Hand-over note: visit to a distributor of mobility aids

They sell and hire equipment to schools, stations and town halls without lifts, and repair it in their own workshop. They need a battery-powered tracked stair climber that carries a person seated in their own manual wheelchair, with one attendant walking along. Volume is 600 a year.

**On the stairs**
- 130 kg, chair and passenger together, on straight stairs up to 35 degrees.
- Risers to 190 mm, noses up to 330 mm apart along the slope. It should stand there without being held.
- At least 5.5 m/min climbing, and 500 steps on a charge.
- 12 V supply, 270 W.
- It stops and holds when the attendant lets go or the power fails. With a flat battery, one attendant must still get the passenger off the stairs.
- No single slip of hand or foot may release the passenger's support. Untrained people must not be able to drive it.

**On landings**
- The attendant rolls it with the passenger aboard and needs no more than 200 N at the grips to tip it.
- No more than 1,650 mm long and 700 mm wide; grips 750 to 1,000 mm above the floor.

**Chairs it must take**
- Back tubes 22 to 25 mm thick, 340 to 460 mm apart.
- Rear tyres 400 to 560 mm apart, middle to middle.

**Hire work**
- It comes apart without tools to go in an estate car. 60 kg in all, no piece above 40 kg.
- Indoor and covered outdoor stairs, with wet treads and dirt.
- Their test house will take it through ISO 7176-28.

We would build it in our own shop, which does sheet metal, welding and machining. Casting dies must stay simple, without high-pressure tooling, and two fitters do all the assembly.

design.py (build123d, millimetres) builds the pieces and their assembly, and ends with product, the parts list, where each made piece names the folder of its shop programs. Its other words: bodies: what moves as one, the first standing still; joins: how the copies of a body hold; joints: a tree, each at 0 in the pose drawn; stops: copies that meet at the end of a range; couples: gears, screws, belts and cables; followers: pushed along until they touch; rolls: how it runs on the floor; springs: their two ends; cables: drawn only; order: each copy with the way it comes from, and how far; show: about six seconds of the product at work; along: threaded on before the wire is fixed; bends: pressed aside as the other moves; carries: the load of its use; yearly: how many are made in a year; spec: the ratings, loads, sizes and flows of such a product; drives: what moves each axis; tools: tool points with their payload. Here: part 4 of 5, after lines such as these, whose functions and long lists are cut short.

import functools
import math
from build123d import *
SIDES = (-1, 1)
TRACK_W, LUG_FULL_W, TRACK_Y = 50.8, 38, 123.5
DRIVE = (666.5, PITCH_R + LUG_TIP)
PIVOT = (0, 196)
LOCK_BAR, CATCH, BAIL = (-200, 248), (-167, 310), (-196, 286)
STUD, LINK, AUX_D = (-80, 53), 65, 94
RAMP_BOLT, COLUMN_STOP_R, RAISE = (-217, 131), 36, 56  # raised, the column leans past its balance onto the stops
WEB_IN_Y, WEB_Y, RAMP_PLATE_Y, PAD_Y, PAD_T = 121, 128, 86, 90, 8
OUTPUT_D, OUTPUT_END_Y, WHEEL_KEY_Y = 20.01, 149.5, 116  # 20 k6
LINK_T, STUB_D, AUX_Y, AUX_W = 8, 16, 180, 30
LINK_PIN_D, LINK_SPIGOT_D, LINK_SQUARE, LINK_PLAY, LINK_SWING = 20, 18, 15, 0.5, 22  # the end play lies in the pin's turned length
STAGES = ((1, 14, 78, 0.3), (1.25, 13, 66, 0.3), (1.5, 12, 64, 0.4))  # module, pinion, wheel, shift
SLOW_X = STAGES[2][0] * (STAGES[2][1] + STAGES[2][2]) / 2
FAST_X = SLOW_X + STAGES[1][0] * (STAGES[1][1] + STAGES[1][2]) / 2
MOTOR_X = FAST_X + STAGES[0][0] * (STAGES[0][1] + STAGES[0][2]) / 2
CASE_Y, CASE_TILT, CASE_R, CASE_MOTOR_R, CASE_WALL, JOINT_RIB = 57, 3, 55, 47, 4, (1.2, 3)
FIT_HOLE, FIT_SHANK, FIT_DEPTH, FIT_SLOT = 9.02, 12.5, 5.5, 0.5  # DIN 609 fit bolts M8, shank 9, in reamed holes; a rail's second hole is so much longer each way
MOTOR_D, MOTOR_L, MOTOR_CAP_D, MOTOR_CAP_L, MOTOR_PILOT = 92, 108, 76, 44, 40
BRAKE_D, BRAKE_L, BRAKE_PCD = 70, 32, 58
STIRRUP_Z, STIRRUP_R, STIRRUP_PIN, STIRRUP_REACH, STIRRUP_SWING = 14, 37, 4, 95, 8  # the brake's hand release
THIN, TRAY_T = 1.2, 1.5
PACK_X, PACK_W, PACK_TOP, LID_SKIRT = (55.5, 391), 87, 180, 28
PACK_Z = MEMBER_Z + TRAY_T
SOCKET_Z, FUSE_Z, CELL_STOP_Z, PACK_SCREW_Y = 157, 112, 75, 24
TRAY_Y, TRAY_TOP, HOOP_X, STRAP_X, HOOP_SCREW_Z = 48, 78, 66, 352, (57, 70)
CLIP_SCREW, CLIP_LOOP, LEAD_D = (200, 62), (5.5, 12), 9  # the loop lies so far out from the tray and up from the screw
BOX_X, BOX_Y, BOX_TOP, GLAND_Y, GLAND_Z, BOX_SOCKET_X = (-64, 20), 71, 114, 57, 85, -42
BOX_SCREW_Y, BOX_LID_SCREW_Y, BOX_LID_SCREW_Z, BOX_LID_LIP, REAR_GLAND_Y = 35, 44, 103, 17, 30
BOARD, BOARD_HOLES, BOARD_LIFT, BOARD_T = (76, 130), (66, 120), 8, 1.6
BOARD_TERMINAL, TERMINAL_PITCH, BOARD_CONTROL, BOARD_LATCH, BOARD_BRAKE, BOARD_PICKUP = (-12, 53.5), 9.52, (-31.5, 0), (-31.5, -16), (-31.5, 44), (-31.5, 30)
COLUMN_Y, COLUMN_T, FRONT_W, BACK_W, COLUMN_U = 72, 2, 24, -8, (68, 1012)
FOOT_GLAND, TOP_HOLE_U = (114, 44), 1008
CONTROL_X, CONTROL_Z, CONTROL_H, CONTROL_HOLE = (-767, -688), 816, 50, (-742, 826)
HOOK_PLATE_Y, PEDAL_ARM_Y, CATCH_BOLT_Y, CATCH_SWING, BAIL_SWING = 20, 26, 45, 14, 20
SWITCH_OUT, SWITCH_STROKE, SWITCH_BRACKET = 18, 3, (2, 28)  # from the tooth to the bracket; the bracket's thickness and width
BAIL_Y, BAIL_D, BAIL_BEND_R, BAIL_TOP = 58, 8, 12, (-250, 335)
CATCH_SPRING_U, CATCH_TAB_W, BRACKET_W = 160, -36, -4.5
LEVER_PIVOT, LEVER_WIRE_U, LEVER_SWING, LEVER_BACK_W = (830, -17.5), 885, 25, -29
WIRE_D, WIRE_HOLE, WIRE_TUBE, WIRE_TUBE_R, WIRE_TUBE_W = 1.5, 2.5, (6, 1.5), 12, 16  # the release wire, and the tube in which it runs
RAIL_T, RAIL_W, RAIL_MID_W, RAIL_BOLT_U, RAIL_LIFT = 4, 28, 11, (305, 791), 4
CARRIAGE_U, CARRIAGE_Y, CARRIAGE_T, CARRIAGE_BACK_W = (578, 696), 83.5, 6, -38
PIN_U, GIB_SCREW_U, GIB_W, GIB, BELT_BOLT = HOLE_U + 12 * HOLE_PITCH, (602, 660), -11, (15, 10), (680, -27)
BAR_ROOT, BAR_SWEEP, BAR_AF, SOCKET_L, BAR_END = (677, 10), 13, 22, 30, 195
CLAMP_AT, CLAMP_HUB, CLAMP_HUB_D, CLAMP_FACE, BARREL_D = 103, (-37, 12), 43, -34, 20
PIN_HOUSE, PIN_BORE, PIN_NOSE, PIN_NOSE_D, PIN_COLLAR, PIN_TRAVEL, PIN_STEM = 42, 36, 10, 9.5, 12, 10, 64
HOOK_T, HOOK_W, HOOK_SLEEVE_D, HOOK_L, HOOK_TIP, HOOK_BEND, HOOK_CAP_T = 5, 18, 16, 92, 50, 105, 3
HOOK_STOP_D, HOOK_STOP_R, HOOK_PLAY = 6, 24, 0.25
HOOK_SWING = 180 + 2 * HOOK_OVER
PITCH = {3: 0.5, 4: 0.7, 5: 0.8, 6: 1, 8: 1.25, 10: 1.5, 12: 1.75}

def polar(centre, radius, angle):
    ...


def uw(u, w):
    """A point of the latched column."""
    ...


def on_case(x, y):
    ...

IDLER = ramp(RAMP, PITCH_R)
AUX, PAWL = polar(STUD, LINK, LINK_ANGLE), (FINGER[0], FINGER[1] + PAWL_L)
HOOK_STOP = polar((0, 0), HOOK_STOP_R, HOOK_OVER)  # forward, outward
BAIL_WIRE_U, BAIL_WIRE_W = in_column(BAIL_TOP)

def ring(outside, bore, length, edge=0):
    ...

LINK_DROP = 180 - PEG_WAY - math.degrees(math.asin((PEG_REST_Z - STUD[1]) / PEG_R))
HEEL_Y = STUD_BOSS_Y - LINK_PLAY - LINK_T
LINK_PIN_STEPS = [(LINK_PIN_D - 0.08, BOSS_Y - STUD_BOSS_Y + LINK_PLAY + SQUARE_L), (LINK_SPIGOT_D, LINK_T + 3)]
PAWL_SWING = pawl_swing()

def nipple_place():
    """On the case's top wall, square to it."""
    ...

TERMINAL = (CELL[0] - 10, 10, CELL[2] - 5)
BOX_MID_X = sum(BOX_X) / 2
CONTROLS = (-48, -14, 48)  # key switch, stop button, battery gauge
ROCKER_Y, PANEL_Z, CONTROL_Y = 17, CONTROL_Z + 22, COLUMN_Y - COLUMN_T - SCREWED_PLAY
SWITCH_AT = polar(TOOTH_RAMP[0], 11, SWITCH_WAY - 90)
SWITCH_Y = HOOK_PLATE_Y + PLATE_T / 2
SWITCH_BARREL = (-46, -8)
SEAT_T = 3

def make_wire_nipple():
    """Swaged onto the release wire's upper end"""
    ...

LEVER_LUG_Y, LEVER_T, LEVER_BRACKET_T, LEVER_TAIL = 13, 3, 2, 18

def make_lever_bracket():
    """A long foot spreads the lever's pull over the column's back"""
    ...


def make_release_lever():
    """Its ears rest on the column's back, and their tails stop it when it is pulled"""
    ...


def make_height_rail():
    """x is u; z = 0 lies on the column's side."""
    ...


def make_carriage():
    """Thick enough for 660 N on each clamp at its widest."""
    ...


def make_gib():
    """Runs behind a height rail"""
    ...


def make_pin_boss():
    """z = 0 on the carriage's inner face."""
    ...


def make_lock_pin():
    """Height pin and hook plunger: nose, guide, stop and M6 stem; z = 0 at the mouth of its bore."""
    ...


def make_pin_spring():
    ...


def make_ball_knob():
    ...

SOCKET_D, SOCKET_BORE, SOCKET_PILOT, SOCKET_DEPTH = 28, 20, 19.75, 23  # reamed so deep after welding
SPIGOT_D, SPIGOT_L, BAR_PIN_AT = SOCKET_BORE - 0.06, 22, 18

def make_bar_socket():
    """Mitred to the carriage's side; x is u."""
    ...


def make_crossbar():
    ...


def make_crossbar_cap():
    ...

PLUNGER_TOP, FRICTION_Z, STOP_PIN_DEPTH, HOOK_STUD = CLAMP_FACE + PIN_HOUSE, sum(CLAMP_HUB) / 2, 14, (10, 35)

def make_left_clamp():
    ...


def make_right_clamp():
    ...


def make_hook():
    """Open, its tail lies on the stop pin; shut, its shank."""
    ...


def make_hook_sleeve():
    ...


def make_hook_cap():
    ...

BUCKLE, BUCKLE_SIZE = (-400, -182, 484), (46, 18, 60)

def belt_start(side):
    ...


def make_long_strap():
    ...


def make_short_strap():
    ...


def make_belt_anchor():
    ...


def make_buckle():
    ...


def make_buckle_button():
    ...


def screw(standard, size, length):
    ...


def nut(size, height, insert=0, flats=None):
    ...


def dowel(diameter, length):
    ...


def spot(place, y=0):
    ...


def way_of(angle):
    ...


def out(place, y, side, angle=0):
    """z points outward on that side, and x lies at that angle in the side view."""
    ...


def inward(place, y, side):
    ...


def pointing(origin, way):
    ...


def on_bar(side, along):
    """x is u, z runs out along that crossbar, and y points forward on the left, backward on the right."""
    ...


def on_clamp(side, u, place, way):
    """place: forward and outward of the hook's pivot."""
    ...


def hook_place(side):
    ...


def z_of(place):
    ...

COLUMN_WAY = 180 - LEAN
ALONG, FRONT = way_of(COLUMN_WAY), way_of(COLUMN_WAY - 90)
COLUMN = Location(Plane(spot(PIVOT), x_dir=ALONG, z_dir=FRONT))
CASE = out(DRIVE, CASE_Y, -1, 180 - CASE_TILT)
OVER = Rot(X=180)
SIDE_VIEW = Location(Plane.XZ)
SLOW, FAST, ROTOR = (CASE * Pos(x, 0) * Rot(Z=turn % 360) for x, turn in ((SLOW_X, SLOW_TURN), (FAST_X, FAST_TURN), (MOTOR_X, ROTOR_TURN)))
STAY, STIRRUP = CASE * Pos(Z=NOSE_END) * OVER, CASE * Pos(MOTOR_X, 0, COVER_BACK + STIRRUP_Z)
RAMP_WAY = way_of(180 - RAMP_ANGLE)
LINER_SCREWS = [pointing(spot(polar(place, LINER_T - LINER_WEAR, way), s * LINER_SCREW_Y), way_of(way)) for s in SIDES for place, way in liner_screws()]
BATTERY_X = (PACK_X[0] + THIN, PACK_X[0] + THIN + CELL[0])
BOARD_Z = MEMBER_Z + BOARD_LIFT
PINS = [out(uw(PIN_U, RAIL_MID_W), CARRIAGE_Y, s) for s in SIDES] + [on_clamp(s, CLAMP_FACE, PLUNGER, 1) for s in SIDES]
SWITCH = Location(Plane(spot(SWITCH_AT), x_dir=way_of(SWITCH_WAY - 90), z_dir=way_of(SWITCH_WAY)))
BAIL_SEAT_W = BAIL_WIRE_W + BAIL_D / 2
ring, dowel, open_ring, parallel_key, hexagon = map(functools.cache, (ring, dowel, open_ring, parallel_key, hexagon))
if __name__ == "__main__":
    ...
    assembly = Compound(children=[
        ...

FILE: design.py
        COLUMN * Pos(LEVER_WIRE_U, 0, LEVER_BACK_W) * OVER * make_wire_nipple(),  # Wire nipple-1
        COLUMN * make_lever_bracket(),  # Lever bracket-1
        COLUMN * make_release_lever(),  # Release lever-1

        out(uw(*LEVER_PIVOT), LEVER_LUG_Y + 0.4 + LEVER_T, -1) * screw("ISO4762", 5, 40),  # Lever screw-1
        out(uw(*LEVER_PIVOT), LEVER_LUG_Y + 0.4 + LEVER_T, 1) * nut(5, 4.7, 1.5),  # Lever nut-1
        *[out(uw(0, RAIL_MID_W), COLUMN_Y, s, COLUMN_WAY) * make_height_rail() for s in SIDES],  # Height rail
        *[out(uw(u, RAIL_MID_W), COLUMN_Y + RAIL_T, s) * ring(16, 8.4, 1.6) for s in SIDES for u in RAIL_BOLT_U],  # Rail washer
        *[out(uw(u, RAIL_MID_W), COLUMN_Y + RAIL_T + 1.6, s) * screw("ISO4762", 8, 20) for s in SIDES for u in RAIL_BOLT_U],  # Rail bolt
        COLUMN * make_carriage(),  # Carriage-1
        *[out(uw(0, GIB_W), CARRIAGE_Y - GIB[1], s, COLUMN_WAY) * make_gib() for s in SIDES],  # Gib
        *[out(uw(u, GIB_W), CARRIAGE_Y + CARRIAGE_T, s) * screw("ISO7380", 6, 16) for s in SIDES for u in GIB_SCREW_U],  # Gib screw
        *[place * make_pin_boss() for place in PINS[:2]],  # Pin boss
        *[place * make_lock_pin() for place in PINS],  # Lock pin
        *[place * Pos(Z=PIN_COLLAR) * make_pin_spring() for place in PINS],  # Pin spring
        *[place * Pos(Z=PIN_HOUSE) * nut(6, 5.2, 1.8) for place in PINS],  # Pin nut
        *[place * Pos(Z=PIN_STEM - 9) * make_ball_knob() for place in PINS[:2]],  # Black knob
        *[place * Pos(Z=PIN_STEM - 9) * make_ball_knob() for place in PINS[2:]],  # Red knob
        *[on_bar(s, 0) * Rot(Z=90 + 90 * s) * make_bar_socket() for s in SIDES],  # Bar socket
        *[on_bar(s, 0) * make_crossbar() for s in SIDES],  # Crossbar
        *[on_bar(s, BAR_PIN_AT) * pointing((-SOCKET_D / 2, 0, 0), (1, 0, 0)) * dowel(6, SOCKET_D) for s in SIDES],  # Crossbar pin
        *[on_bar(s, BAR_END) * make_crossbar_cap() for s in SIDES],  # Crossbar cap
        *[on_bar(s, BAR_END + 6.92) * screw("ISO10642", 6, 16) for s in SIDES],  # Cap screw
        on_bar(-1, CLAMP_AT) * make_right_clamp(),  # Right clamp-1
        on_bar(1, CLAMP_AT) * make_left_clamp(),  # Left clamp-1
        *[on_bar(s, CLAMP_AT) * pointing((0, -s * (BAR_AF / 2 + 12), FRICTION_Z), (0, -s, 0)) * screw("ISO4026", 6, 12) for s in SIDES],  # Friction screw
        *[on_clamp(s, CLAMP_FACE + STOP_PIN_DEPTH, HOOK_STOP, -1) * dowel(HOOK_STOP_D, 28) for s in SIDES],  # Hook stop
        *[on_clamp(s, CLAMP_FACE + HOOK_STUD[0], (0, 0), -1) * dowel(8, sum(HOOK_STUD)) for s in SIDES],  # Hook screw
        *[on_clamp(s, CLAMP_FACE - HOOK_W - 2, (0, 0), -1) * ring(16, 8.4, 1.6) for s in SIDES],  # Hook washer
        *[on_clamp(s, CLAMP_FACE - HOOK_W - 3.6, (0, 0), -1) * nut(8, 6.8, 2.4) for s in SIDES],  # Hook nut
        *[hook_place(s) * make_hook() for s in SIDES],  # Hook
        *[hook_place(s) * Pos(Z=-HOOK_W / 2 - 0.8) * make_hook_sleeve() for s in SIDES],  # Hook sleeve
        *[hook_place(s) * make_hook_cap() for s in SIDES],  # Hook cap
        *[Pos(spot(uw(*BELT_BOLT), belt_start(s)[1])) * SIDE_VIEW * make_belt_anchor() for s in SIDES],  # Belt anchor
        *[out(uw(*BELT_BOLT), CARRIAGE_Y + CARRIAGE_T + 3, s) * screw("ISO7380", 8, 20) for s in SIDES],  # Belt bolt
        *[inward(uw(*BELT_BOLT), CARRIAGE_Y, s) * Rot(Z=s * COLUMN_WAY) * nut(8, 6.8, 2.4) for s in SIDES],  # Belt nut
        Location() * make_long_strap(),  # Long strap-1
        Location() * make_short_strap(),  # Short strap-1
        Pos(BUCKLE) * make_buckle(),  # Buckle-1
        Pos(BUCKLE) * Pos(8, -BUCKLE_SIZE[1] / 2, -8) * SIDE_VIEW * make_buckle_button(),  # Buckle button-1
    ])


# ---------------------------------------------------------------- the product

STEEL, SHEET, TURNING, CASTING, GEAR_STEEL = "mild steel S235", "steel DC01", "free-cutting steel 11SMnPb30", "aluminium A356", "case-hardening steel 16MnCr5"
BLUE, BLACK, SILVER, ZINC, RED = "#1484c8 paint", "black paint", "#a9abad paint", "zinc steel", "#c8281e"
RIGHT, LEFT, ABOVE, BELOW, AHEAD = (0, -1, 0), (0, 1, 0), (0, 0, 1), (0, 0, -1), (1, 0, 0)
OUTWARD, NAMED = {1: RIGHT, 2: LEFT}, {1: "right", 2: "left"}
MOTOR_TORQUE, MOTOR_PEAK, MOTOR_RPM, EFFICIENCY = 0.7, 0.97, 2750, 0.9  # N m at the rated 22 A, and at the controller's limit of 30 A


def made(material, finish, *names, **more):
    return {name: {"folder": name.lower().replace(" ", "_"), "material": material, "finish": finish, **more} for name in names}


def bought(what, *names, **more):
    return {name: {"bought": what, **more} for name in names}


def thread(size, start, end, male=False, pitch=None):
    return {"male": male, "d": size, "pitch": pitch or PITCH[size], "from": start, "to": end}


def each(name, *numbers):
    return [f"{name}-{k}" for k in numbers]


def upto(name, last, first=1):
    return each(name, *range(first, last + 1))


def of_side(name, k, count):
    """The copies on the right (1) or left (2), where there are so many on each."""
    return upto(name, k * count, (k - 1) * count + 1)


def ones(k, *names):
    return [f"{name}-{k}" for name in names]


def small_bearing(k):
    return ones(k, "Small bearing inner", "Small bearing outer")


def large_bearing(k):
    return ones(k, "Large bearing inner", "Large bearing outer")


def put(copies, way=None, travel=30):
    """way: where it comes from, or all the words of a way in."""
    return {"put": [copies] if isinstance(copies, str) else copies, **(way if isinstance(way, dict) else {"from": list(way), "travel": travel} if way else {})}


def along(copy, *moves):
    return put(copy, {"path": [list(move) for move in moves]})


def turned(place, angle):
    return {"at": list(spot(place)), "axis": [0, 1, 0], "angle": angle}


def group(name, way, travel, *steps):
    return [{"group": name, "steps": [s for step in steps for s in (step if isinstance(step, list) else [step])]}, put("@" + name, way, travel)]


def both(step):
    return [s for k in (1, 2) for item in step(k) for s in (item if isinstance(item, list) else [item])]


def hinge(name, on, moves, place, y=0, **more):
    return {"name": name, "type": "hinge", "on": on, "moves": moves, "at": list(spot(place, y)), "axis": [0, 1, 0], **more}


def back(way):
    return -Vector(way)


MOTOR_NAME = "permanent-magnet DC motor 12 V 200 W 2750 rpm with pinion shaft and Hall speed pickup 5 V"
BRAKE_NAME = "spring-applied brake 12 V 11 W 2 N m with hand release"
POWER_PLUG, CONTROL_PLUG = (f"round keyed connector IP67, {poles}, plug and panel socket with its gasket" for poles in ("2 poles 45 A", "5 poles 5 A"))
PANEL_THREAD = thread(16, [0, 0, 0], [0, 0, -6], True, 1)
LATCH_SWITCH = "sealed plunger switch M12x1, normally open, 12 V 3 A"
RUBBER_STRAP = "rubber tension strap 18 x 3, 55 between its eyes when slack, with two wire rings"
BELT_NAME = "lap belt 48 mm with buckle and anchor plates"

PIECES = {
    **made(CASTING, SILVER, "Right rail", "Left rail", "Gear housing", "Gear cover"),
    **made(CASTING, BLACK, "Drive wheel", "Idler wheel"),
    **made(CASTING, "aluminium", "Right clamp", "Left clamp"),
    **made("acetal (POM)", "black plastic", "Right liner", "Left liner", "Crossbar cap"),
    **made("rubber NR", "#26221f rubber", "Track"),
    **made("PA6", "black plastic", "Roller"),
    **made("rubber NBR", RED + " rubber", "Hook cap"),
    **made("rubber NBR", "black rubber", "Gasket"),
    **made("foam", "#232323 rubber", "Headrest", "Pack pad", "Box seal"),
    **made("FR4", "green plastic", "Relay board"),
    **made(SHEET, ZINC, "Wheel flange", "Rear hoop", "Battery strap", "Strap hook", "Pack frame", "Pack lid", "Foot bracket", "Switch bracket", "First shim"),
    **made(SHEET, BLACK, "Battery tray"),
    **made("structural steel S355", BLACK, "Cross member"),
    **made(SHEET, BLACK, "Switch box", "Switch box side", "Switch box lid"),
    **made("structural steel S355", BLACK, "Release lever"),
    **made(SHEET, BLUE, "Column channel", "Column back", "Lever bracket"),
    **made(SHEET, "#9a9a96 paint", "Control box"),
    **made(STEEL, ZINC, "Side plate", "Tension yoke", "Stay plate", "Axle tube", "Wheel link", "Height rail", "Gib", "Hook sleeve", "Safety bar eye", "Catch hub", "Pedal hub", "Spring tab", "Spring seat"),
    **made("structural steel S355", ZINC, "Catch plate", "Pedal arm", "Link pin", "Stub axle", "Link peg", "Link heel", "Hook", "Safety bar"),
    **made("structural steel S355", "blackened steel", "Wheel pawl"),
    **made(STEEL, BLACK, "Pivot leg"),
    **made(STEEL, "blackened steel", "Catch tube"),
    **made(STEEL, RED + " paint", "Pedal"),
    **made("structural steel S355", BLUE, "Arm", "Wheel rest", "Cheek", "Jaw plate", "Carriage"),
    **made(STEEL, BLUE, "Handlebar", "Wire tube", "Pin boss", "Bar socket"),
    **made("steel C45", ZINC, "Pivot shaft", "Rear axle", "Cross bar", "Lock pin", "Crossbar", "Safety bar pin"),
    **made(TURNING, ZINC, "Roller sleeve", "Axle collar", "Idler spacer", "Idler sleeve", "Right spacer", "Left spacer", "Gear spacer"),
    **made("alloy steel 42CrMo4", "blackened steel", "Output shaft"),
    **made("steel C45", "blackened steel", "Drive hub"),
    **made(GEAR_STEEL, "steel", "First gear", "Second gear", "Output gear", "Fast layshaft", "Slow layshaft"),
    **made("stainless steel 304", "stainless steel", "Catch spring", "Safety bar spring", "Pin spring"),
    **bought("ISO10642 M4x10", "Liner screw"), **bought("ISO10642 M5x16", "Stay screw"), **bought("ISO10642 M6x16", "Cap screw", finish="blackened steel"),
    **bought("ISO4017 M8x20", "Cross bar bolt"), **bought("ISO4017 M8x60", "Leg bolt"),
    **bought("fit bolt DIN 609 M8x28", "Case bolt", "Stay bolt", finish=ZINC, material="steel", threads=[thread(8, [0, 0, -FIT_SHANK], [0, 0, -28], True)]),
    **bought("ISO7380 M8x25", "Ramp bolt", finish=ZINC), **bought("ISO7380 M8x16", "Roller screw", "Heel screw", finish=ZINC), **bought("ISO7380 M8x20", "Belt bolt", finish=ZINC),
    **bought("ISO7380 M6x55", "Member screw", finish=ZINC), **bought("ISO4017 M6x80", "Front member screw", finish=ZINC),
    **bought("ISO7380 M6x12", "Auxiliary screw", "Safety bar screw", finish=ZINC), **bought("ISO7380 M6x16", "Gib screw", finish=ZINC), **bought("ISO7380 M5x12", "Handle screw", finish=ZINC),
    **bought("ISO7380 M5x10", "Column screw", "Bracket screw", finish=ZINC), **bought("ISO7380 M5x8", "Box screw"),
    **bought("ISO7380 M4x8", "Pack screw"), **bought("ISO7380 M4x6", "Tray screw", "Lid screw", "Lid side screw", "Box lid screw", "Clip screw", finish=ZINC), **bought("ISO7045 M5x12", "Flange screw"), **bought("ISO7045 M3x6", "Board screw"),
    **bought("ISO4762 M10x20", "Link knob", finish=ZINC), **bought("ISO4762 M8x20", "Rail bolt", "Column stop", finish=ZINC), **bought("ISO4762 M5x40", "Lever screw"), **bought("ISO4762 M5x20", "Case screw", finish=ZINC),
    **bought("tie bolt M5x120 with socket head", "Motor screw", finish=ZINC, material="steel", threads=[thread(5, [0, 0, -98], [0, 0, -120], True)]),
    **bought("ISO4762 M6x16", "Hub screw"), **bought("ISO4762 M5x5", "Spring peg"), **bought("ISO4762 M4x40", "Brake screw"),
    **bought("ISO4026 M10x35", "Tension screw", finish=ZINC), **bought("ISO4762 M5x35", "Catch bolt"),
    **bought("set screw M6x12 with nylon tip and locking patch", "Friction screw", finish="blackened steel", material="steel", threads=[thread(6, [0, 0, 0], [0, 0, -11], True)]),
    **bought("ISO7040 M12", "Axle nut"), **bought("ISO7040 M8", "Frame nut", "Stay nut", "Stop nut", "Belt nut", "Hook nut"), **bought("ISO7040 M6", "Pin nut"), **bought("ISO7040 M5", "Lever nut", "Catch nut"),
    **bought("ISO4035 M10", "Link nut", "Tension nut"), **bought("ISO7089 M8", "Rail washer", "Stay washer", "Hook washer"), **bought("ISO4035 M8", "Pawl nut"),
    **bought("CLINCH M6", "Member nut"), **bought("CLINCH M5", "Handle nut", "Box nut", "Foot nut", "Control nut", "Bracket nut"), **bought("CLINCH M4", "Tray nut", "Lid nut", "Lid side nut", "Box lid nut", "Clip nut"),
    **bought("STANDOFF M3x8", "Board standoff"), **bought("GLAND M16", "Gland"),
    **bought("ISO2338 5x18", "Case dowel"), **bought("hardened dowel pin ISO 8734 6x28", "Hook stop", finish="steel", material="steel"), **bought("ISO2338 6x28", "Crossbar pin"),
    **bought("BEARING 6001", "Small bearing inner", "Small bearing outer"), **bought("BEARING 6004", "Large bearing inner", "Large bearing outer"),
    **bought("rubber buffer 15 x 20, female M4", "Battery stop", finish="black rubber", material="rubber", grams=6, threads=[thread(4, [0, 0, 0], [0, 0, 8])]),
    **bought("washer ISO 7093 M8", "Roller washer", "Heel washer", finish=ZINC, material="steel"), **bought("washer ISO 7093 M6", "Auxiliary washer", finish=ZINC, material="steel"),
    **bought("shim ring DIN 988 25x35x2", "Output shim", finish="steel", material="steel"), **bought("shim ring DIN 988 10x16x1", "Pawl shim", finish="stainless steel", material="stainless steel 304"),
    **bought("circlip DIN 472 28x1.2", "Idler circlip", finish="blackened steel", material="spring steel", flexible=True),
    **bought("parallel key DIN 6885 A 6x6x36", "Wheel key", finish="steel", material="steel"), **bought("parallel key DIN 6885 A 8x7x18", "Output key", finish="steel", material="steel"),
    **bought("parallel key DIN 6885 A 4x4x10", "Second key", finish="steel", material="steel"),
    **bought("self-locking shaft nut GUK 17x1", "Shaft nut", finish=ZINC, material="steel", threads=[thread(17, [0, 0, 0], [0, 0, 8.7], pitch=1)]),
    **bought("weld nut DIN 929 M8", "Weld nut", finish="steel", material=STEEL, threads=[thread(8, [0, 0, 0], [0, 0, 6.5])]),
    **bought("weld nut DIN 929 M10", "Yoke nut", finish=ZINC, material=STEEL, threads=[thread(10, [0, 0, 0], [0, 0, 8])]),
    **bought("P-clip for 9 mm cable", "Cable clip", finish="black plastic", material="PA6", grams=1),
    **bought("gland lock nut M16x1.5", "Gland nut", finish="brass", material="brass", threads=[thread(16, [0, 0, 0], [0, 0, 3], pitch=1.5)]),
    **bought("stud DIN 939 M8x35 with locking patch on its short end", "Hook screw", finish=ZINC, material="steel", threads=[thread(8, [0, 0, HOOK_STUD[0]], [0, 0, 0], True), thread(8, [0, 0, sum(HOOK_STUD) - 22], [0, 0, sum(HOOK_STUD)], True)]),
    **bought("shoulder screw ISO 7379 10x10 M8", "Pawl screw", finish=ZINC, material="steel", threads=[thread(8, [0, 0, 0], [0, 0, -13], True)]),
    **bought("hand crank with 6 mm hexagon drive and turning grip", "Hand crank", finish=ZINC, material="steel", grams=75),
    **bought("swaged nipple 6 x 6 for 1.5 mm wire", "Wire nipple", finish="stainless steel", material="stainless steel 304"),
    **bought("screw nipple 7 x 8 for 1.5 mm wire", "Screw nipple", finish="chrome", material="brass"),
    **bought("rubber-lined P-clip 8 mm", "Crank clip", finish="black rubber", material="rubber", grams=4),
    **bought(LATCH_SWITCH, "Latch switch", finish="chrome", material="brass", grams=28, threads=[thread(12, [0, 0, SWITCH_BARREL[0] + 8], [0, 0, SWITCH_BARREL[1]], True, 1)]),
    **bought(LATCH_SWITCH, "Switch plunger", finish="stainless steel", material="steel", grams=3),
    **bought("panel nut M12x1", "Switch nut", finish="chrome", material="brass", threads=[thread(12, [0, 0, 0], [0, 0, 3], pitch=1)]),
    **bought("grease nipple DIN 71412 M6", "Grease nipple", finish=ZINC, material="steel", threads=[thread(6, [0, 0, 0.4], [0, 0, -4], True)]),
    **bought("lip seal 8x16x5 NBR", "Lip seal", finish="black rubber", material="rubber NBR"),
    **bought("ball knob DIN 319 20 M6, black", "Black knob", finish="black plastic", material="bakelite", threads=[thread(6, [0, 0, 0], [0, 0, 9])]),
    **bought("ball knob DIN 319 20 M6, red", "Red knob", finish=RED + " plastic", material="bakelite", threads=[thread(6, [0, 0, 0], [0, 0, 9])]),
    **bought(MOTOR_NAME, "Motor", finish="#8e8c86 paint", material="steel", grams=3000),
    **bought(MOTOR_NAME, "Motor rotor", finish="steel", material="steel", grams=1250),
    **bought(BRAKE_NAME, "Brake", finish=BLACK, material="steel", grams=650), **bought(BRAKE_NAME, "Brake disc", finish="steel", material="steel", grams=80),
    **bought(BRAKE_NAME, "Brake lever", finish=BLACK, material="steel", grams=35),
    **bought("rubber-tyred wheel 94 x 30, bore 12, 120 kg", "Auxiliary hub", finish=ZINC, material="steel", grams=110),
    **bought("rubber-tyred wheel 94 x 30, bore 12, 120 kg", "Auxiliary tyre", finish="#4f5250 rubber", material="rubber", grams=160),
    **bought("brass-plated steel cord 1.2 mm, 22 turns of 2333.6", "Track cord", finish="brass", material="steel", grams=294, flexible=True),
    **bought("nylon tooth fabric 0.8 mm, graphite-coated, endless", "Track facing", finish="#26221f plastic", material="fabric", grams=89, flexible=True),
    **bought("sealed lead-acid battery 6 V 20 Ah", "Battery", finish="black plastic", material="ABS", grams=3450),
    **bought("fuse holder with MIDI fuse 30 A 32 V", "Fuse holder", finish="black plastic", material="PA6", grams=35, threads=[thread(4, [0, s * PACK_SCREW_Y, 0], [0, s * PACK_SCREW_Y, 10]) for s in SIDES]),
    **bought(POWER_PLUG, "Battery socket", finish="chrome", material="zinc", grams=35, threads=[thread(22, [0, 0, 0], [0, 0, -6], True, 1), thread(20, [0, 0, 3], [0, 0, 11], True, 1)]),
    **bought(POWER_PLUG, "Battery plug", finish="chrome", material="zinc", grams=60, threads=[thread(20, [0, 0, 4], [0, 0, 11], pitch=1)]),
    **bought(CONTROL_PLUG, "Column socket", finish="chrome", material="zinc", grams=16, threads=[PANEL_THREAD, thread(14, [0, 0, 3], [0, 0, 11], True, 1)]),
    **bought(CONTROL_PLUG, "Column plug", finish="chrome", material="zinc", grams=24, threads=[thread(14, [0, 0, 4], [0, 0, 11], pitch=1)]),
    **bought("panel nut M22x1", "Battery socket nut", finish="chrome", material="brass", threads=[thread(22, [0, 0, 0], [0, 0, 3], pitch=1)]),
    **bought("panel nut M16x1", "Panel nut", finish="chrome", material="brass", threads=[thread(16, [0, 0, 0], [0, 0, 3], pitch=1)]),
    **bought("strap handle 186 with end caps", "Handle strap", finish="black rubber", material="TPE", grams=25), **bought("strap handle 186 with end caps", "Handle end", finish="chrome", material="steel", grams=15),
    **bought(RUBBER_STRAP, "Rubber strap", finish="black rubber", material="rubber EPDM", grams=7), **bought(RUBBER_STRAP, "Strap ring", finish=ZINC, material="steel", grams=3),
    **bought("key switch 16 mm 12 V 3 A", "Key switch", finish="chrome", material="zinc", grams=30, threads=[PANEL_THREAD]),
    **bought("emergency stop button 16 mm, latching, 12 V 3 A", "Stop button", finish=RED + " plastic", material="PA6", grams=20, threads=[PANEL_THREAD]),
    **bought("LED battery gauge 16 mm 12 V 0.2 W", "Battery gauge", finish="black plastic", material="ABS", grams=12, threads=[PANEL_THREAD]),
    **bought("snap-in rocker switch (on)-off-(on) 12 V 6 A", "Drive switch", finish="black plastic", material="PA6", grams=8),
    **bought("self-adhesive ball inclinometer, 0 to 45 degrees", "Slope indicator", finish="clear", material="acrylic", grams=10),
    **bought("self-adhesive hook-and-loop tape 50 mm", "Hook tape", "Loop tape", finish="#b4b2ac plastic", material="fabric", grams=4),
    **bought("rubber handle grip for 22 mm tube", "Grip", finish="#2a2826 rubber", material="rubber", grams=55),
    **bought("rubber ferrule for 22 mm tube", "Ferrule", finish="black rubber", material="rubber", grams=18),
    **bought("soft plug for tube 22 x 2", "Tube plug", finish="#1484c8 plastic", material="TPE", grams=2),
    **bought("soft plug for tube 22 x 2, black", "Catch plug", finish="black plastic", material="TPE", grams=2),
    **bought(BELT_NAME, "Long strap", "Short strap", finish="#4b5a72 plastic", material="fabric", grams=35, flexible=True),
    **bought(BELT_NAME, "Belt anchor", finish=BLACK, material="steel", grams=30), **bought(BELT_NAME, "Buckle", finish="black plastic", material="ABS", grams=110),
    **bought(BELT_NAME, "Buckle button", finish=RED + " plastic", material="ABS", grams=2),
}
PIECES["Link pin"]["threads"] = [thread(10, [0, 0, LINK_T + 3], [0, 0, LINK_T - 14]), thread(8, [0, 0, -LINK_PIN_STEPS[0][1]], [0, 0, 16 - LINK_PIN_STEPS[0][1]])]
PIECES["Output shaft"]["threads"] = [thread(17, [0, 0, s * OUTPUT_END_Y - CASE_Y], [0, 0, s * (OUTPUT_END_Y - 9.5) - CASE_Y], True, 1) for s in SIDES]

CLAMPS = {1: "Right clamp-1", 2: "Left clamp-1"}
RAILS = {1: "Right rail-1", 2: "Left rail-1"}
LINERS = {1: "Right liner-1", 2: "Left liner-1"}
KNOBS = (*each("Black knob", 1, 2), *each("Red knob", 1, 2))
BELT = [*each("Belt anchor", 1, 2), *ones(1, "Long strap", "Short strap", "Buckle", "Buckle button")]
PIN_NAMES = ("right height pin", "left height pin", "right plunger", "left plunger")

BODIES = {
    "base": list(RAILS.values()),
    "output": [*ones(1, "Output shaft", "Output gear", "Output key", "Output shim", "Right spacer", "Left spacer"), *upto("Flange screw", 8), *upto("Hub screw", 8),
               *(c for k in (1, 2) for c in ones(k, "Large bearing inner", "Drive wheel", "Drive hub", "Wheel key", "Shaft nut", "Wheel flange"))],
    "slow layshaft": [*ones(1, "Slow layshaft", "Second gear", "Second key", "Gear spacer"), *each("Small bearing inner", 3, 4)],
    "fast layshaft": [*ones(1, "Fast layshaft", "First gear", "First shim"), *each("Small bearing inner", 1, 2)],
    "rotor": ones(1, "Motor rotor", "Brake disc"),
    "brake lever": ["Brake lever-1"],
    # The headrest can be pulled off its tape and set lower or higher
    "column": [*ones(1, "Column channel", "Column back", "Wire tube", "Arm", "Handlebar", "Foot bracket", "Control box", "Key switch", "Stop button", "Battery gauge", "Drive switch", "Slope indicator", "Hook tape", "Loop tape",
                     "Headrest", "Safety bar pin", "Lever bracket", "Catch spring", "Safety bar spring", "Hand crank"), *ones(4, "Gland", "Gland nut"),
               *(c for k in (1, 2) for c in ones(k, "Cheek", "Jaw plate", "Wheel rest", "Ferrule", "Tube plug", "Grip", "Safety bar screw", "Height rail", "Crank clip", "Clip nut", "Clip screw")),
               *upto("Weld nut", 4), *upto("Foot nut", 5), *upto("Column screw", 8), *upto("Control nut", 4), *upto("Panel nut", 4, 2), *upto("Rail washer", 4), *upto("Rail bolt", 4), *ones(2, "Spring peg", "Spring seat")],
    "pedal": [*ones(1, "Pedal", "Catch tube"), *(c for k in (1, 2) for c in ones(k, "Pedal arm", "Pedal hub", "Catch plug", "Catch bolt", "Catch nut"))],
    "catch": [*each("Catch plate", 1, 2), *ones(1, "Catch hub", "Spring tab", "Spring peg")],
    "switch plunger": ["Switch plunger-1"],
    "safety bar": [*each("Safety bar eye", 1, 2), *ones(1, "Safety bar", "Spring seat", "Screw nipple")],
    "release lever": ones(1, "Release lever", "Lever screw", "Lever nut", "Wire nipple"),
    "carriage": ["Carriage-1", *upto("Gib screw", 4), *BELT,
                 *(c for k in (1, 2) for c in ones(k, "Gib", "Pin boss", "Pin spring", "Bar socket", "Crossbar", "Crossbar pin", "Crossbar cap", "Cap screw", "Belt bolt", "Belt nut"))],
    **{name: [*ones(k, "Lock pin", "Pin nut"), KNOBS[k - 1]] for k, name in enumerate(PIN_NAMES, 1)},
}
for k, side in NAMED.items():
    BODIES |= {
        f"{side} idler": [*ones(k, "Idler wheel", "Idler sleeve", "Idler circlip"), *of_side("Small bearing outer", k + 2, 2), f"Wheel flange-{k + 2}", *of_side("Flange screw", k + 2, 4)],
        f"{side} roller": [f"Roller-{k}"],
        f"{side} link": [*ones(k, "Wheel link", "Link pin", "Stub axle", "Link nut", "Link knob", "Link heel", "Heel washer", "Heel screw", "Auxiliary washer", "Auxiliary screw"), *each("Link peg", k, k + 2)],
        f"{side} pawl": [f"Wheel pawl-{k}"],
        f"{side} wheel": ones(k, "Auxiliary hub", "Auxiliary tyre"),
        f"{side} clamp": [CLAMPS[k], *ones(k, "Friction screw", "Hook stop", "Hook screw", "Hook washer", "Hook nut"), f"Pin spring-{k + 2}"],
        f"{side} hook": ones(k, "Hook", "Hook sleeve", "Hook cap"),
    }

JOINS = [
    # Only the ring that turns is pressed: the inner one in the gearbox, the outer one in the idlers
    *([f"Small bearing outer-{k}", seat, "press"] for k, seat in enumerate(each("Idler wheel", 1, 1, 2, 2), 5)),
    *([f"Small bearing inner-{k}", seat, "press"] for k, seat in enumerate(each("Fast layshaft", 1, 1) + each("Slow layshaft", 1, 1), 1)),
    ["Lip seal-1", "Gear cover-1", "press"],
    *([copy, "Output shaft-1", "press"] for copy in [*each("Large bearing inner", 1, 2), "Output gear-1"]), ["Second gear-1", "Slow layshaft-1", "press"], ["First gear-1", "Fast layshaft-1", "press"],
    *([copy, "Gear housing-1", "press"] for copy in each("Case dowel", 1, 2)),
    *([f"Member nut-{k}", f"Cross member-{(k + 1) // 2}", "press"] for k in range(1, 7)),
    *([copy, "Battery tray-1", "weld"] for copy in each("Cross member", 2, 3)),  # spot welds
    *([copy, "Tension yoke-1", "weld"] for copy in each("Yoke nut", 1, 2)),
    *([copy, sheet, "press"] for sheet, copies in (
        ("Battery tray-1", upto("Tray nut", 8)), ("Pack frame-1", upto("Lid nut", 4) + upto("Lid side nut", 2)), ("Pack lid-1", upto("Handle nut", 2)), ("Switch bracket-1", upto("Bracket nut", 2)), ("Column back-1", upto("Clip nut", 2)),
        ("Switch box-1", upto("Board standoff", 4) + upto("Box nut", 2) + upto("Box lid nut", 4)), ("Foot bracket-1", upto("Foot nut", 5)), ("Control box-1", upto("Control nut", 4))) for copy in copies),
    *([copy, "Pack lid-1", "glue"] for copy in each("Pack pad", 1, 2)),
    *([copy, "Switch box-1", "weld"] for copy in each("Switch box side", 1, 2)), ["Box seal-1", "Switch box lid-1", "glue"],  # TIG seams, watertight
    ["Drive switch-1", "Control box-1", "snap"],
    # The rubber straps pull the battery strap down; unhooked, they free it and the pack
    *([f"Strap ring-{ring}", other, "linked"] for k in (1, 2) for ring, other in ((2 * k - 1, f"Strap hook-{k}"), (2 * k, "Battery strap-1"))),
    *([f"Rubber strap-{k}", ring, "press"] for k in (1, 2) for ring in of_side("Strap ring", k, 2)),
    ["Hook tape-1", "Column channel-1", "glue"], ["Loop tape-1", "Headrest-1", "glue"], ["Slope indicator-1", "Control box-1", "glue"],
    *([copy, "Hand crank-1", "clamp"] for copy in each("Crank clip", 1, 2)),
    # MIG welds, made in jigs before coating
    *([copy, "Column channel-1", "weld"] for copy in ["Column back-1", "Handlebar-1", *each("Cheek", 1, 2), *each("Weld nut", 2, 4)]),
    ["Weld nut-1", "Cheek-1", "weld"], ["Weld nut-3", "Cheek-2", "weld"], *([copy, "Column back-1", "weld"] for copy in ("Lever bracket-1", "Wire tube-1", "Spring seat-2")), ["Spring seat-1", "Safety bar-1", "weld"],
    *([f"{a}-{k}", f"{b}-{k}" if paired else f"{b}-1", how] for k in (1, 2) for a, b, paired, how in (
        ("Cheek", "Arm", False, "weld"), ("Jaw plate", "Cheek", True, "weld"), ("Wheel rest", "Arm", False, "weld"), ("Link pin", "Wheel link", True, "weld"), ("Stub axle", "Wheel link", True, "weld"),
        ("Link peg", "Wheel link", True, "weld"), ("Catch plate", "Catch hub", False, "weld"), ("Catch plate", "Spring tab", False, "weld"), ("Pedal arm", "Pedal", False, "weld"), ("Pedal arm", "Pedal hub", True, "weld"),
        ("Safety bar eye", "Safety bar", False, "weld"), ("Track", "Track facing", True, "overmould"),
        ("Pin boss", "Carriage", False, "weld"), ("Bar socket", "Carriage", False, "weld"), ("Hook", "Hook sleeve", True, "weld"), ("Hook cap", "Hook", True, "overmould"), ("Track", "Track cord", True, "overmould"),
        ("Crossbar pin", "Bar socket", True, "press"), ("Ferrule", "Wheel rest", True, "press"), ("Tube plug", "Wheel rest", True, "press"), ("Catch plug", "Catch tube", False, "press"), ("Grip", "Handlebar", False, "glue"))),
    *([f"Hook stop-{k}", CLAMPS[k], "press"] for k in (1, 2)),
    *([f"Link peg-{k + 2}", f"Link heel-{k}", "weld"] for k in (1, 2)),
]

CLAMP_RANGE = [SOCKET_L - CLAMP_HUB[0] - CLAMP_AT, BAR_END - CLAMP_HUB[1] - CLAMP_AT]
CARRIAGE_RANGE = [RAIL_BOLT_U[0] + 6.5 - CARRIAGE_U[0], RAIL_BOLT_U[1] - 6.5 - CARRIAGE_U[1]]

JOINTS = [
    hinge("drive", "base", "output", DRIVE),
    *(hinge(name, "base", name, on_case(x, 0), -CASE_Y) for name, x in (("slow layshaft", SLOW_X), ("fast layshaft", FAST_X), ("rotor", MOTOR_X))),
    {"name": "brake release", "type": "hinge", "on": "base", "moves": "brake lever", "at": list(STIRRUP.position), "axis": list(-Plane(STIRRUP).y_dir), "range": [0, STIRRUP_SWING], "holds_by": "hand"},
    # Down, the column is locked by the catch; raised, its own weight keeps it on the stops. It is held by hand only between the two, and once raised it lifts off the pivot shaft
    hinge("column", "base", "column", PIVOT, range=[0, RAISE], holds_by="hand", after={"release": LEVER_SWING, "pedal": CATCH_SWING}),
    # The safety bar's spring returns the lever through the wire
    hinge("release", "column", "release lever", uw(*LEVER_PIVOT), range=[0, LEVER_SWING], axis=[0, -1, 0], holds_by="hand"),
    hinge("safety bar", "column", "safety bar", BAIL, range=[0, BAIL_SWING]),
    # The pedal pushes the catch open by its tails, and the catch's spring returns both; the catch also gives way alone, when the lock bar meets its teeth
    hinge("pedal", "column", "pedal", CATCH, range=[0, CATCH_SWING], axis=[0, -1, 0], after={"release": LEVER_SWING}, holds_by="hand"),
    hinge("catch", "column", "catch", CATCH, range=[0, CATCH_SWING], axis=[0, -1, 0]),
    {"name": "latch switch", "type": "slide", "on": "base", "moves": "switch plunger", "at": list(spot(SWITCH_AT, SWITCH_Y)), "axis": list(z_of(SWITCH)), "range": [0, SWITCH_STROKE]},
    {"name": "height", "type": "slide", "on": "column", "moves": "carriage", "at": list(spot(uw(PIN_U, RAIL_MID_W))), "axis": list(ALONG), "range": CARRIAGE_RANGE,
     "after": dict.fromkeys(PIN_NAMES[:2], PIN_TRAVEL), "holds_by": ["Lock pin-1", "Height rail-1"]},
]
for (k, side), s in zip(NAMED.items(), SIDES):
    JOINTS += [
        hinge(f"{side} idler", "base", f"{side} idler", IDLER, s * TRACK_Y),  # with its nuts slack, the axle also slides 7 down and 3 up the ramp to fit and tension the tracks
        hinge(f"{side} roller", "base", f"{side} roller", PIVOT, s * TRACK_Y),
        hinge(f"{side} pawl", "base", f"{side} pawl", PAWL, s * (HEEL_Y + LINK_T / 2), range=[0, PAWL_SWING], axis=[0, -1, 0], holds_by="load"),
        hinge(f"{side} link", "base", f"{side} link", STUD, s * WEB_Y, range=[-LINK_DROP, LINK_SWING], after={f"{side} pawl": PAWL_SWING}, holds_by=ones(k, "Link heel", "Wheel pawl")),
        hinge(f"{side} wheel", f"{side} link", f"{side} wheel", AUX, s * (AUX_Y + AUX_W / 2)),
        {"name": f"{side} clamp", "type": "slide", "on": "carriage", "moves": f"{side} clamp", "at": list(on_bar(s, CLAMP_AT).position), "axis": list(z_of(on_bar(s, 0))), "range": CLAMP_RANGE,
         "holds_by": [f"Friction screw-{k}", f"Crossbar-{k}"]},
        # Open, the hook hangs on its stop; shut, its shank lies between stop and plunger with 0.25 of play
        {"name": f"{side} hook", "type": "hinge", "on": f"{side} clamp", "moves": f"{side} hook", "at": list(hook_place(s).position), "axis": list(z_of(hook_place(s))), "range": [0, HOOK_SWING],
         "after": {f"{side} plunger": PIN_TRAVEL}, "holds_by": "hand"},
    ]
JOINTS += [{"name": name, "type": "slide", "on": on, "moves": name, "at": list(place.position), "axis": list(z_of(place)), "range": [0, PIN_TRAVEL]}
           for name, on, place in zip(PIN_NAMES, ("carriage", "carriage", "right clamp", "left clamp"), PINS)]

PIN_HOUSES = (*each("Pin boss", 1, 2), *CLAMPS.values())
STOPS = [
    {"joint": "column", "at": 0, "between": ["Cheek-1", "Cross bar-1"]}, {"joint": "column", "at": RAISE, "between": ["Cheek-1", "Column stop-1"]},
    *({"joint": joint, "at": at, "between": [plate, "Safety bar pin-1"]} for joint, plate in (("pedal", "Pedal arm-1"), ("catch", "Catch plate-1")) for at in (0, CATCH_SWING)),
    *({"joint": "release", "at": at, "between": ["Release lever-1", "Column back-1"]} for at in (0, LEVER_SWING)),
    {"joint": "safety bar", "at": 0, "between": ["Safety bar-1", "Pedal arm-1"]},
    *({"joint": "height", "at": at, "between": ["Carriage-1", f"Rail bolt-{k}"]} for k, at in enumerate(CARRIAGE_RANGE, 1)),
    *({"joint": name, "at": at, "between": [f"{piece}-{k}", PIN_HOUSES[k - 1]]} for k, name in enumerate(PIN_NAMES, 1) for piece, at in (("Pin nut", 0), ("Lock pin", PIN_TRAVEL))),
    *({"joint": f"{side} clamp", "at": at, "between": [CLAMPS[k], f"{piece}-{k}"]} for k, side in NAMED.items() for piece, at in zip(("Bar socket", "Crossbar cap"), CLAMP_RANGE)),
    *({"joint": f"{side} hook", "at": at, "between": ones(k, "Hook", "Hook stop")} for k, side in NAMED.items() for at in (0, HOOK_SWING)),
    *({"joint": f"{side} link", "at": at, "between": [f"Link peg-{peg}", RAILS[k]]} for k, side in NAMED.items() for at, peg in ((-LINK_DROP, k), (LINK_SWING, k + 2))),
    *({"joint": f"{side} pawl", "at": at, "between": ones(k, "Wheel pawl", other)} for k, side in NAMED.items() for at, other in ((0, "Link heel"), (PAWL_SWING, "Pivot leg"))),
]

FOLLOWERS = [{"joint": "catch", "between": ["Catch plate-2", "Pedal-1", "Cross bar-1"], "toward": -1}, {"joint": "latch switch", "between": ["Switch plunger-1", "Catch plate-2"], "toward": 1}]

COUPLES = [
    *({"follows": follower, "drive": driver, "ratio": -wheel / pinion, "between": ones(1, *pair)} for (_, pinion, wheel, _), follower, driver, pair in zip(
        STAGES, ("rotor", "fast layshaft", "slow layshaft"), ("fast layshaft", "slow layshaft", "drive"), (("Motor rotor", "First gear"), ("Fast layshaft", "Second gear"), ("Slow layshaft", "Output gear")))),
    *({"follows": f"{side} idler", "drive": "drive", "between": ones(k, "Idler wheel", "Drive wheel"), "belt": f"Track-{k}"} for k, side in NAMED.items()),
    *({"follows": f"{side} roller", "drive": "drive", "between": ones(k, "Roller", "Drive wheel"), "belt": f"Track-{k}", "crossed": True} for k, side in NAMED.items()),
    {"follows": "safety bar", "drive": "release", "ratio": BAIL_SWING / LEVER_SWING, "cable": True},
][::-1]

BENDS = [*([f"Track facing-{k}", wheel] for k in (1, 2) for wheel in ones(k, "Drive wheel", "Idler wheel")), *(["Short strap-1", copy] for copy in ones(1, "Hook", "Hook cap")),
         *(["Long strap-1", copy] for copy in (CLAMPS[1], *ones(1, "Hook", "Hook cap", "Hook stop", "Hook sleeve", "Hook screw", "Friction screw")))]

SPRINGS = [
    {"copy": "Catch spring-1", "from": ["column", list(spot(uw(CATCH_SPRING_U, BRACKET_W)))], "to": ["catch", list(spot(uw(CATCH_SPRING_U, CATCH_TAB_W)))]},
    {"copy": "Safety bar spring-1", "from": ["column", list(spot(uw(BAIL_WIRE_U, BACK_W - SEAT_T)))], "to": ["safety bar", list(spot(uw(BAIL_WIRE_U, BAIL_SEAT_W + SEAT_T)))]},
    *({"copy": f"Pin spring-{k}", "from": [on, list((place * Pos(Z=PIN_BORE)).position)], "to": [name, list((place * Pos(Z=PIN_COLLAR)).position)]}
      for k, (name, on, place) in enumerate(zip(PIN_NAMES, ("carriage", "carriage", "right clamp", "left clamp"), PINS), 1)),
]

BEHIND, ASTERN = back(FRONT), back(AHEAD)


def cable(diameter, colour, body, *points):
    """Points as (place, direction), or (place, direction, body) where the cable passes to another."""
    return {"d": diameter, "finish": colour + " plastic", "through": [[on[0] if on else body, list(Vector(place)), list(Vector(way).normalized())] for place, way, *on in points]}


def at_column(u, w, y=0):
    return spot(uw(u, w), y)


def through_clip(side, x):
    return (CLIP_SCREW[0] + x, side * (TRAY_Y + CLIP_LOOP[0]), CLIP_SCREW[1] + CLIP_LOOP[1])


def on_board(x, y, height):
    return (BOX_MID_X + x, y, BOARD_Z + BOARD_T + height)


POLE_X, POLE_Y, POLE_Z = [x + TERMINAL[0] for x in BATTERY_X], TERMINAL[1], PACK_Z + THIN + TERMINAL[2] - 1
OVER_CELLS, PACK_END, GLAND_IN_X, GLAND_OUT_X = PACK_TOP - 5, PACK_X[1] - 9, BOX_X[1] - 8, BOX_X[1] + 25
MOTOR_AT, SWITCH_BACK_X = on_case(MOTOR_X, 0), CONTROL_X[0] + THIN + 23
PANEL_Y = (CONTROLS[0], CONTROLS[1], ROCKER_Y, CONTROLS[2])
WIRE_WAY = [(at_column(*polar((u, WIRE_TUBE_W - WIRE_TUBE_R), WIRE_TUBE_R, turn)), way_of(COLUMN_WAY - 90 - turn))
            for u, turns in ((LEVER_WIRE_U - WIRE_TUBE_R, (0, 45, 90)), (BAIL_WIRE_U + WIRE_TUBE_R, (90, 135, 180))) for turn in turns]

# Power rail, 12 V: two 6 V 20 Ah batteries in series, 30 A fuse, battery plug, 2 x 4 mm2 lead to terminal J1 of the relay board.
#   Motor, 22 A rated: main relay K1 (40 A), a bridge of four MOSFETs (1.4 milliohms each) that ramps up in 0.5 s and limits to 30 A, 32 A terminal J2, 2 x 4 mm2 of the motor lead.
#   The gate drivers' inputs are pulled low, and a leg's lower transistor locks out its upper one.
#   Relay K2 (40 A) shorts the motor at J2 while its coil is dead. The bridge starts 50 ms after the coil has power, and stops at once when the drive switch opens.
# Control rail, 12 V 1.2 A, taken on the battery's side of K1: 3 A fuse on the board, plug J5, 2 x 0.5 mm2 to the latch switch, plug J4, column plug, 5 x 0.5 mm2 up the column.
#   Latch switch, key switch and stop button lie in series; behind them hang the controller, the gauge and the hold-to-run drive switch.
#   Coils of K1 and K2, 0.16 A, and brake, 0.9 A: fed only through the drive switch, so letting it go cuts the motor off and sets the brake whatever the controller does.
#   The brake returns through the controller's transistor; plug J3, 2 x 0.75 mm2 of the motor lead. The motor can't feed it.
#   If the battery's path opens on the way down, the rising voltage trips K1 and the brake at 16.6 V.
# Sensor rail, 5 V 10 mA: the motor's Hall speed pickup, plug J6, 3 x 0.25 mm2 of the motor lead.
#   The controller sets the brake above 4200 rpm (10 m a minute), when the pulses stay away, or when no current flows at a speed that it didn't ask for.
CABLES = [
    cable(4.5, "black", "base", ((POLE_X[0], POLE_Y, POLE_Z), (3, 0, 4)), ((POLE_X[0] + 14, POLE_Y, OVER_CELLS), AHEAD), ((275, -POLE_Y, OVER_CELLS), AHEAD), ((POLE_X[1] - 18, -POLE_Y, OVER_CELLS), AHEAD),
          ((POLE_X[1], -POLE_Y, POLE_Z), (2, 0, -2))),
    cable(4.5, "black", "base", ((POLE_X[0], -POLE_Y, POLE_Z), (3, 0, 4)), ((POLE_X[0] + 14, -POLE_Y - 1, OVER_CELLS), (9, -1, 0)), ((260, -17, OVER_CELLS), AHEAD), ((POLE_X[1], -17, OVER_CELLS), AHEAD),
          ((PACK_END, -5, SOCKET_Z + 7.5), (1, 2, -2))),
    cable(4.5, RED, "base", ((POLE_X[1], POLE_Y, POLE_Z), (5, 1, 2)), ((PACK_END - 3, 22, SOCKET_Z + 3), (1, 2, -3)), ((PACK_END, PACK_SCREW_Y, FUSE_Z + 13), BELOW)),
    cable(4.5, RED, "base", ((PACK_END, -PACK_SCREW_Y, FUSE_Z + 13), ABOVE), ((PACK_END - 1, -7, SOCKET_Z - 5.5), (0, 4, 3))),
    cable(LEAD_D, "black", "base", ((PACK_X[1] + 46, 0, SOCKET_Z), AHEAD), ((515, -33, SOCKET_Z - 6), RIGHT), ((437, -66, SOCKET_Z - 8), (-1, 0, -0.2)), ((STRAP_X, -68, 105), (-1, 0, -0.7)), *((through_clip(-1, x), ASTERN) for x in (8, -8)),
          ((100, -GLAND_Y, GLAND_Z), ASTERN), ((GLAND_OUT_X, -GLAND_Y, GLAND_Z), ASTERN), ((GLAND_IN_X, -GLAND_Y, GLAND_Z), ASTERN)),
    cable(LEAD_D, "black", "base", ((GLAND_IN_X, GLAND_Y, GLAND_Z), AHEAD), ((GLAND_OUT_X, GLAND_Y, GLAND_Z), AHEAD), ((100, GLAND_Y, GLAND_Z), AHEAD), *((through_clip(1, x), AHEAD) for x in (-8, 8)), ((STRAP_X, 66, 78), AHEAD),
          ((MOTOR_AT[0] - MOTOR_D / 2, 66, MOTOR_AT[1]), AHEAD)),
    *(cable(3.8, colour, "base", ((GLAND_IN_X, s * GLAND_Y + 2 * pole, GLAND_Z), ASTERN), (on_board(BOARD_TERMINAL[0] + 6, s * BOARD_TERMINAL[1] + pole * TERMINAL_PITCH / 2, 6), ASTERN))
      for s in SIDES for pole, colour in zip(SIDES, ("black", RED))),
    cable(3, "black", "base", ((GLAND_IN_X, GLAND_Y, GLAND_Z + 2), ASTERN), (on_board(BOARD_BRAKE[0] + 18, BOARD_BRAKE[1] + 3, 33), (-1, -0.3, 0)), (on_board(*BOARD_BRAKE, 12), BELOW)),
    cable(3, "grey", "base", ((GLAND_IN_X, GLAND_Y, GLAND_Z + 2), ASTERN), (on_board(BOARD_PICKUP[0] + 18, BOARD_PICKUP[1] + 12, 38), (-1, -0.8, 0)), (on_board(*BOARD_PICKUP, 10), BELOW)),
    cable(4, "black", "base", ((MOTOR_AT[0] - MOTOR_D / 2, 10, MOTOR_AT[1]), ASTERN), ((455.5, -5, MOTOR_AT[1] - 3), RIGHT), ((457.5, -95, 58), RIGHT), (spot(polar(MOTOR_AT, BRAKE_D / 2, 215), -117), way_of(35))),
    cable(5, "black", "base", ((SWITCH * Pos(0, SWITCH_Y, SWITCH_BARREL[0])).position, back(z_of(SWITCH))), ((-256, 26, 182), (0.4, 0.1, -1)), ((-190, REAR_GLAND_Y, 112), (1, 0, -0.6)),
          ((BOX_X[0] - 25, REAR_GLAND_Y, GLAND_Z), AHEAD), ((BOX_X[0] + 8, REAR_GLAND_Y, GLAND_Z), AHEAD)),
    cable(3, "black", "base", ((BOX_X[0] + 8, REAR_GLAND_Y, GLAND_Z), AHEAD), (on_board(-12, 12, 24), RIGHT), (on_board(-22, -12, 24), (-1, -0.6, 0)), (on_board(*BOARD_LATCH, 10), BELOW)),
    cable(4, "grey", "base", (on_board(*BOARD_CONTROL, 10), ABOVE), ((BOX_SOCKET_X, 0, BOX_TOP - THIN - 11), ABOVE)),
    cable(5, "black", "column", ((BOX_SOCKET_X, 0, BOX_TOP + 34), ABOVE, "base"), ((-70, -4, BOX_TOP + 56), ASTERN, "base"), ((-128, -22, 154), (-1, -0.4, 0.3), "base"), ((-140, -40, 192), (0.3, -0.1, 1), "base"),
          (at_column(FOOT_GLAND[0], BRACKET_W - 25, -FOOT_GLAND[1]), FRONT), (at_column(FOOT_GLAND[0], BRACKET_W + 8, -FOOT_GLAND[1]), FRONT),
          (at_column(FOOT_GLAND[0] + 15, 18.5, -FOOT_GLAND[1]), ALONG), (at_column(500, 14, -FOOT_GLAND[1]), ALONG),
          (at_column(915, 16, CONTROLS[0] - 3), ALONG), ((SWITCH_BACK_X + 22, CONTROLS[0] - 3, PANEL_Z), ASTERN), ((SWITCH_BACK_X, CONTROLS[0] - 3, PANEL_Z), ASTERN)),
    *(cable(3, "grey", "column", ((SWITCH_BACK_X - 7 * (a == ROCKER_Y), a + 3, PANEL_Z), AHEAD), ((SWITCH_BACK_X + 14, (a + b) / 2, PANEL_Z), LEFT), ((SWITCH_BACK_X - 7 * (b == ROCKER_Y), b - 3, PANEL_Z), ASTERN))
      for a, b in zip(PANEL_Y, PANEL_Y[1:])),
    # The release wire: from its swaged nipple through lever, tube, spring, both seats and the safety bar to the screw nipple
    {**cable(WIRE_D, "grey", "column", (at_column(LEVER_WIRE_U, LEVER_BACK_W - 6), FRONT, "release lever"), (at_column(LEVER_WIRE_U, LEVER_BACK_W + LEVER_T), FRONT, "release lever"),
             (at_column(LEVER_WIRE_U, BACK_W), FRONT), *WIRE_WAY, (at_column(BAIL_WIRE_U, BACK_W - 7), BEHIND),
             *((at_column(BAIL_WIRE_U, BAIL_SEAT_W + w), BEHIND, "safety bar") for w in (7, -BAIL_D - 8))), "finish": "stainless steel"},
]

# Every screw in a tapped hole or clinch nut goes in with thread lock, and the gear case is packed with grease before its cover goes on.
ORDER = [
    *group("gearbox", None, 0,
           put("Gear housing-1"), put(each("Case dowel", 1, 2), RIGHT),
           # Gears and bearings are pressed onto their shafts on the bench; the three shafts are meshed, and slide into their seats together
           group("shafts", RIGHT, 280,
                 group("fast", None, 0, put("Fast layshaft-1"), put("First gear-1", LEFT), put("First shim-1", LEFT), put(small_bearing(1), LEFT), put(small_bearing(2), RIGHT)),
                 group("slow", back(Plane(CASE).x_dir), 40, put("Slow layshaft-1"), put("Second key-1", Plane(SLOW).x_dir, 10), put("Second gear-1", LEFT, 40), put("Gear spacer-1", LEFT),
                       put(small_bearing(3), LEFT), put(small_bearing(4), RIGHT)),
                 group("output", back(Plane(CASE).x_dir), 40, put("Output shaft-1"), put("Output key-1", Plane(CASE).x_dir, 10), put("Output gear-1", RIGHT, 100), put("Output shim-1", RIGHT, 80),
                       put(large_bearing(1), RIGHT, 80))),
           put(ones(1, "Motor", "Motor rotor"), LEFT, 220), put(upto("Motor screw", 4), LEFT, 170), put("Gasket-1", RIGHT, 100), put("Gear cover-1", RIGHT, 100), put("Lip seal-1", RIGHT, 40),
           put(upto("Case screw", 6), RIGHT, 50), put(large_bearing(2), LEFT, 80), put("Stay plate-1", LEFT, 70), put(upto("Stay screw", 2), LEFT),
           put(ones(1, "Brake", "Brake disc", "Brake lever"), RIGHT, 40), put(upto("Brake screw", 3), RIGHT, 50), put("Grease nipple-1", z_of(CASE * Location(nipple_place())), 20)),
    *group("right rail", RIGHT, 100, put(RAILS[1]), put(LINERS[1], (-0.3, 0, -1), 40), [put(f"Liner screw-{k}", z_of(LINER_SCREWS[k - 1])) for k in range(1, 8)]),
    put(upto("Case bolt", 2), RIGHT, 70),
    *group("pivot frame", LEFT, 350,
           put("Side plate-1"), put(["Pivot shaft-1", *each("Cross bar", 1, 2)], LEFT, 80), put("Side plate-2", LEFT, 80),
           both(lambda k: [put(of_side("Cross bar bolt", k, 2), OUTWARD[k]), put(f"Pivot leg-{k}", OUTWARD[k], 70), put(f"Column stop-{k}", back(OUTWARD[k])), put(f"Stop nut-{k}", OUTWARD[k], 15),
                           put(f"Roller sleeve-{k}", OUTWARD[k], 60),
                           put(f"Pawl shim-{k}", OUTWARD[k]), put(f"Wheel pawl-{k}", OUTWARD[k]), put(f"Pawl screw-{k}", OUTWARD[k], 40), put(f"Pawl nut-{k}", back(OUTWARD[k]), 15)]),
           group("latch switch", back(z_of(SWITCH)), 20, put("Switch bracket-1"), put(upto("Bracket nut", 2), RIGHT, 10),
                 group("switch", back(z_of(SWITCH)), 40, put(ones(1, "Latch switch", "Switch plunger")), put("Switch nut-1", z_of(SWITCH))), put("Switch nut-2", z_of(SWITCH))),
           put(upto("Bracket screw", 2), LEFT, 15),
           group("switch box", BELOW, 100, put("Switch box-1"), put(upto("Board standoff", 4), BELOW, 15), put(upto("Box nut", 2), ABOVE, 80),
                 put(upto("Box lid nut", 2), AHEAD, 10), put(upto("Box lid nut", 4, 3), ASTERN, 10), both(lambda k: [put(f"Switch box side-{k}", OUTWARD[k], 10)]),
                 put("Relay board-1", ABOVE, 70), put(upto("Board screw", 4), ABOVE, 70),
                 put(upto("Gland", 2), AHEAD), put(upto("Gland nut", 2), ASTERN, 10), put("Gland-3", ASTERN), put("Gland nut-3", AHEAD, 10),
                 group("box lid", ABOVE, 30, put("Switch box lid-1"), put("Box seal-1", BELOW), put("Column socket-1", ABOVE), put("Panel nut-1", BELOW), put("Column plug-1", ABOVE)),
                 put(upto("Box lid screw", 2), ASTERN, 15), put(upto("Box lid screw", 4, 3), AHEAD, 15),
                 group("box member", BELOW, 40, put("Cross member-1"), both(lambda k: [put(f"Member nut-{k}", back(OUTWARD[k]), 10)])), put(upto("Box screw", 2), BELOW, 15))),
    *group("tray", ABOVE, 220, put("Battery tray-1"), put(each("Cross member", 2, 3), BELOW),
           both(lambda k: [put(of_side("Tray nut", k, 4), back(OUTWARD[k]), 10), put(each("Member nut", k + 2, k + 4), back(OUTWARD[k]), 10)]),
           group("battery pack", ABOVE, 150,
                  put("Pack frame-1"), put(upto("Lid nut", 4), BELOW, 10), both(lambda k: [put(f"Lid side nut-{k}", back(OUTWARD[k]), 10)]),
                  put(["Fuse holder-1", *upto("Battery stop", 2)], ASTERN, 25), put(upto("Pack screw", 4), AHEAD, 15),
                  put("Battery socket-1", AHEAD), put("Battery socket nut-1", ASTERN), put("Battery plug-1", AHEAD), along("Battery-1", (25, 0, 0), (0, 0, 150)), put("Battery-2", ABOVE, 150),
                  group("pack lid", ABOVE, 110, put("Pack lid-1"), put(upto("Handle nut", 2) + upto("Pack pad", 2), BELOW, 40), put(["Handle strap-1", *upto("Handle end", 2)], ABOVE, 20), put(upto("Handle screw", 2), ABOVE, 20)),
                  put(upto("Lid screw", 4), ABOVE, 15), both(lambda k: [put(f"Lid side screw-{k}", OUTWARD[k], 15)])),
           put(ones(1, "Rear hoop", "Battery strap"), ABOVE, 150),
           both(lambda k: [put(ones(k, "Strap hook", "Cable clip"), OUTWARD[k], 15), put(of_side("Tray screw", k, 4), OUTWARD[k], 15),
                           along(f"Strap ring-{2 * k - 1}", (0, 0, -6), Vector(OUTWARD[k]) * 16, (0, 0, 130)), along(f"Strap ring-{2 * k}", (0, 0, 7), Vector(OUTWARD[k]) * 25),
                           put(f"Rubber strap-{k}", {"in_place": "threaded"})])),
    *group("left rail", LEFT, 100, put(RAILS[2]), put(LINERS[2], (-0.3, 0, -1), 40), [put(f"Liner screw-{k}", z_of(LINER_SCREWS[k - 1])) for k in range(8, 15)]),
    put(upto("Stay bolt", 2), LEFT, 70), put(upto("Stay washer", 2), RIGHT, 18), put(upto("Stay nut", 2), RIGHT, 18),
    *both(lambda k: [put([*ones(k, "Ramp bolt", "Leg bolt", "Front member screw"), *of_side("Member screw", k, 2)], OUTWARD[k], 90), put(of_side("Frame nut", k, 2), back(OUTWARD[k]), 14)]),
    put("Axle tube-1", (-1, 0, -1), 60), *group("yoke", RAMP_WAY, 90, put("Tension yoke-1"), put(upto("Yoke nut", 2), RAMP_WAY, 15)), put("Rear axle-1", RIGHT, 320), put(upto("Tension screw", 2), RAMP_WAY, 40), put(upto("Tension nut", 2), RAMP_WAY, 20),
    put("Right spacer-1", RIGHT, 70), put("Left spacer-1", LEFT, 70), put(upto("Wheel key", 2), Plane(CASE).x_dir, 8),
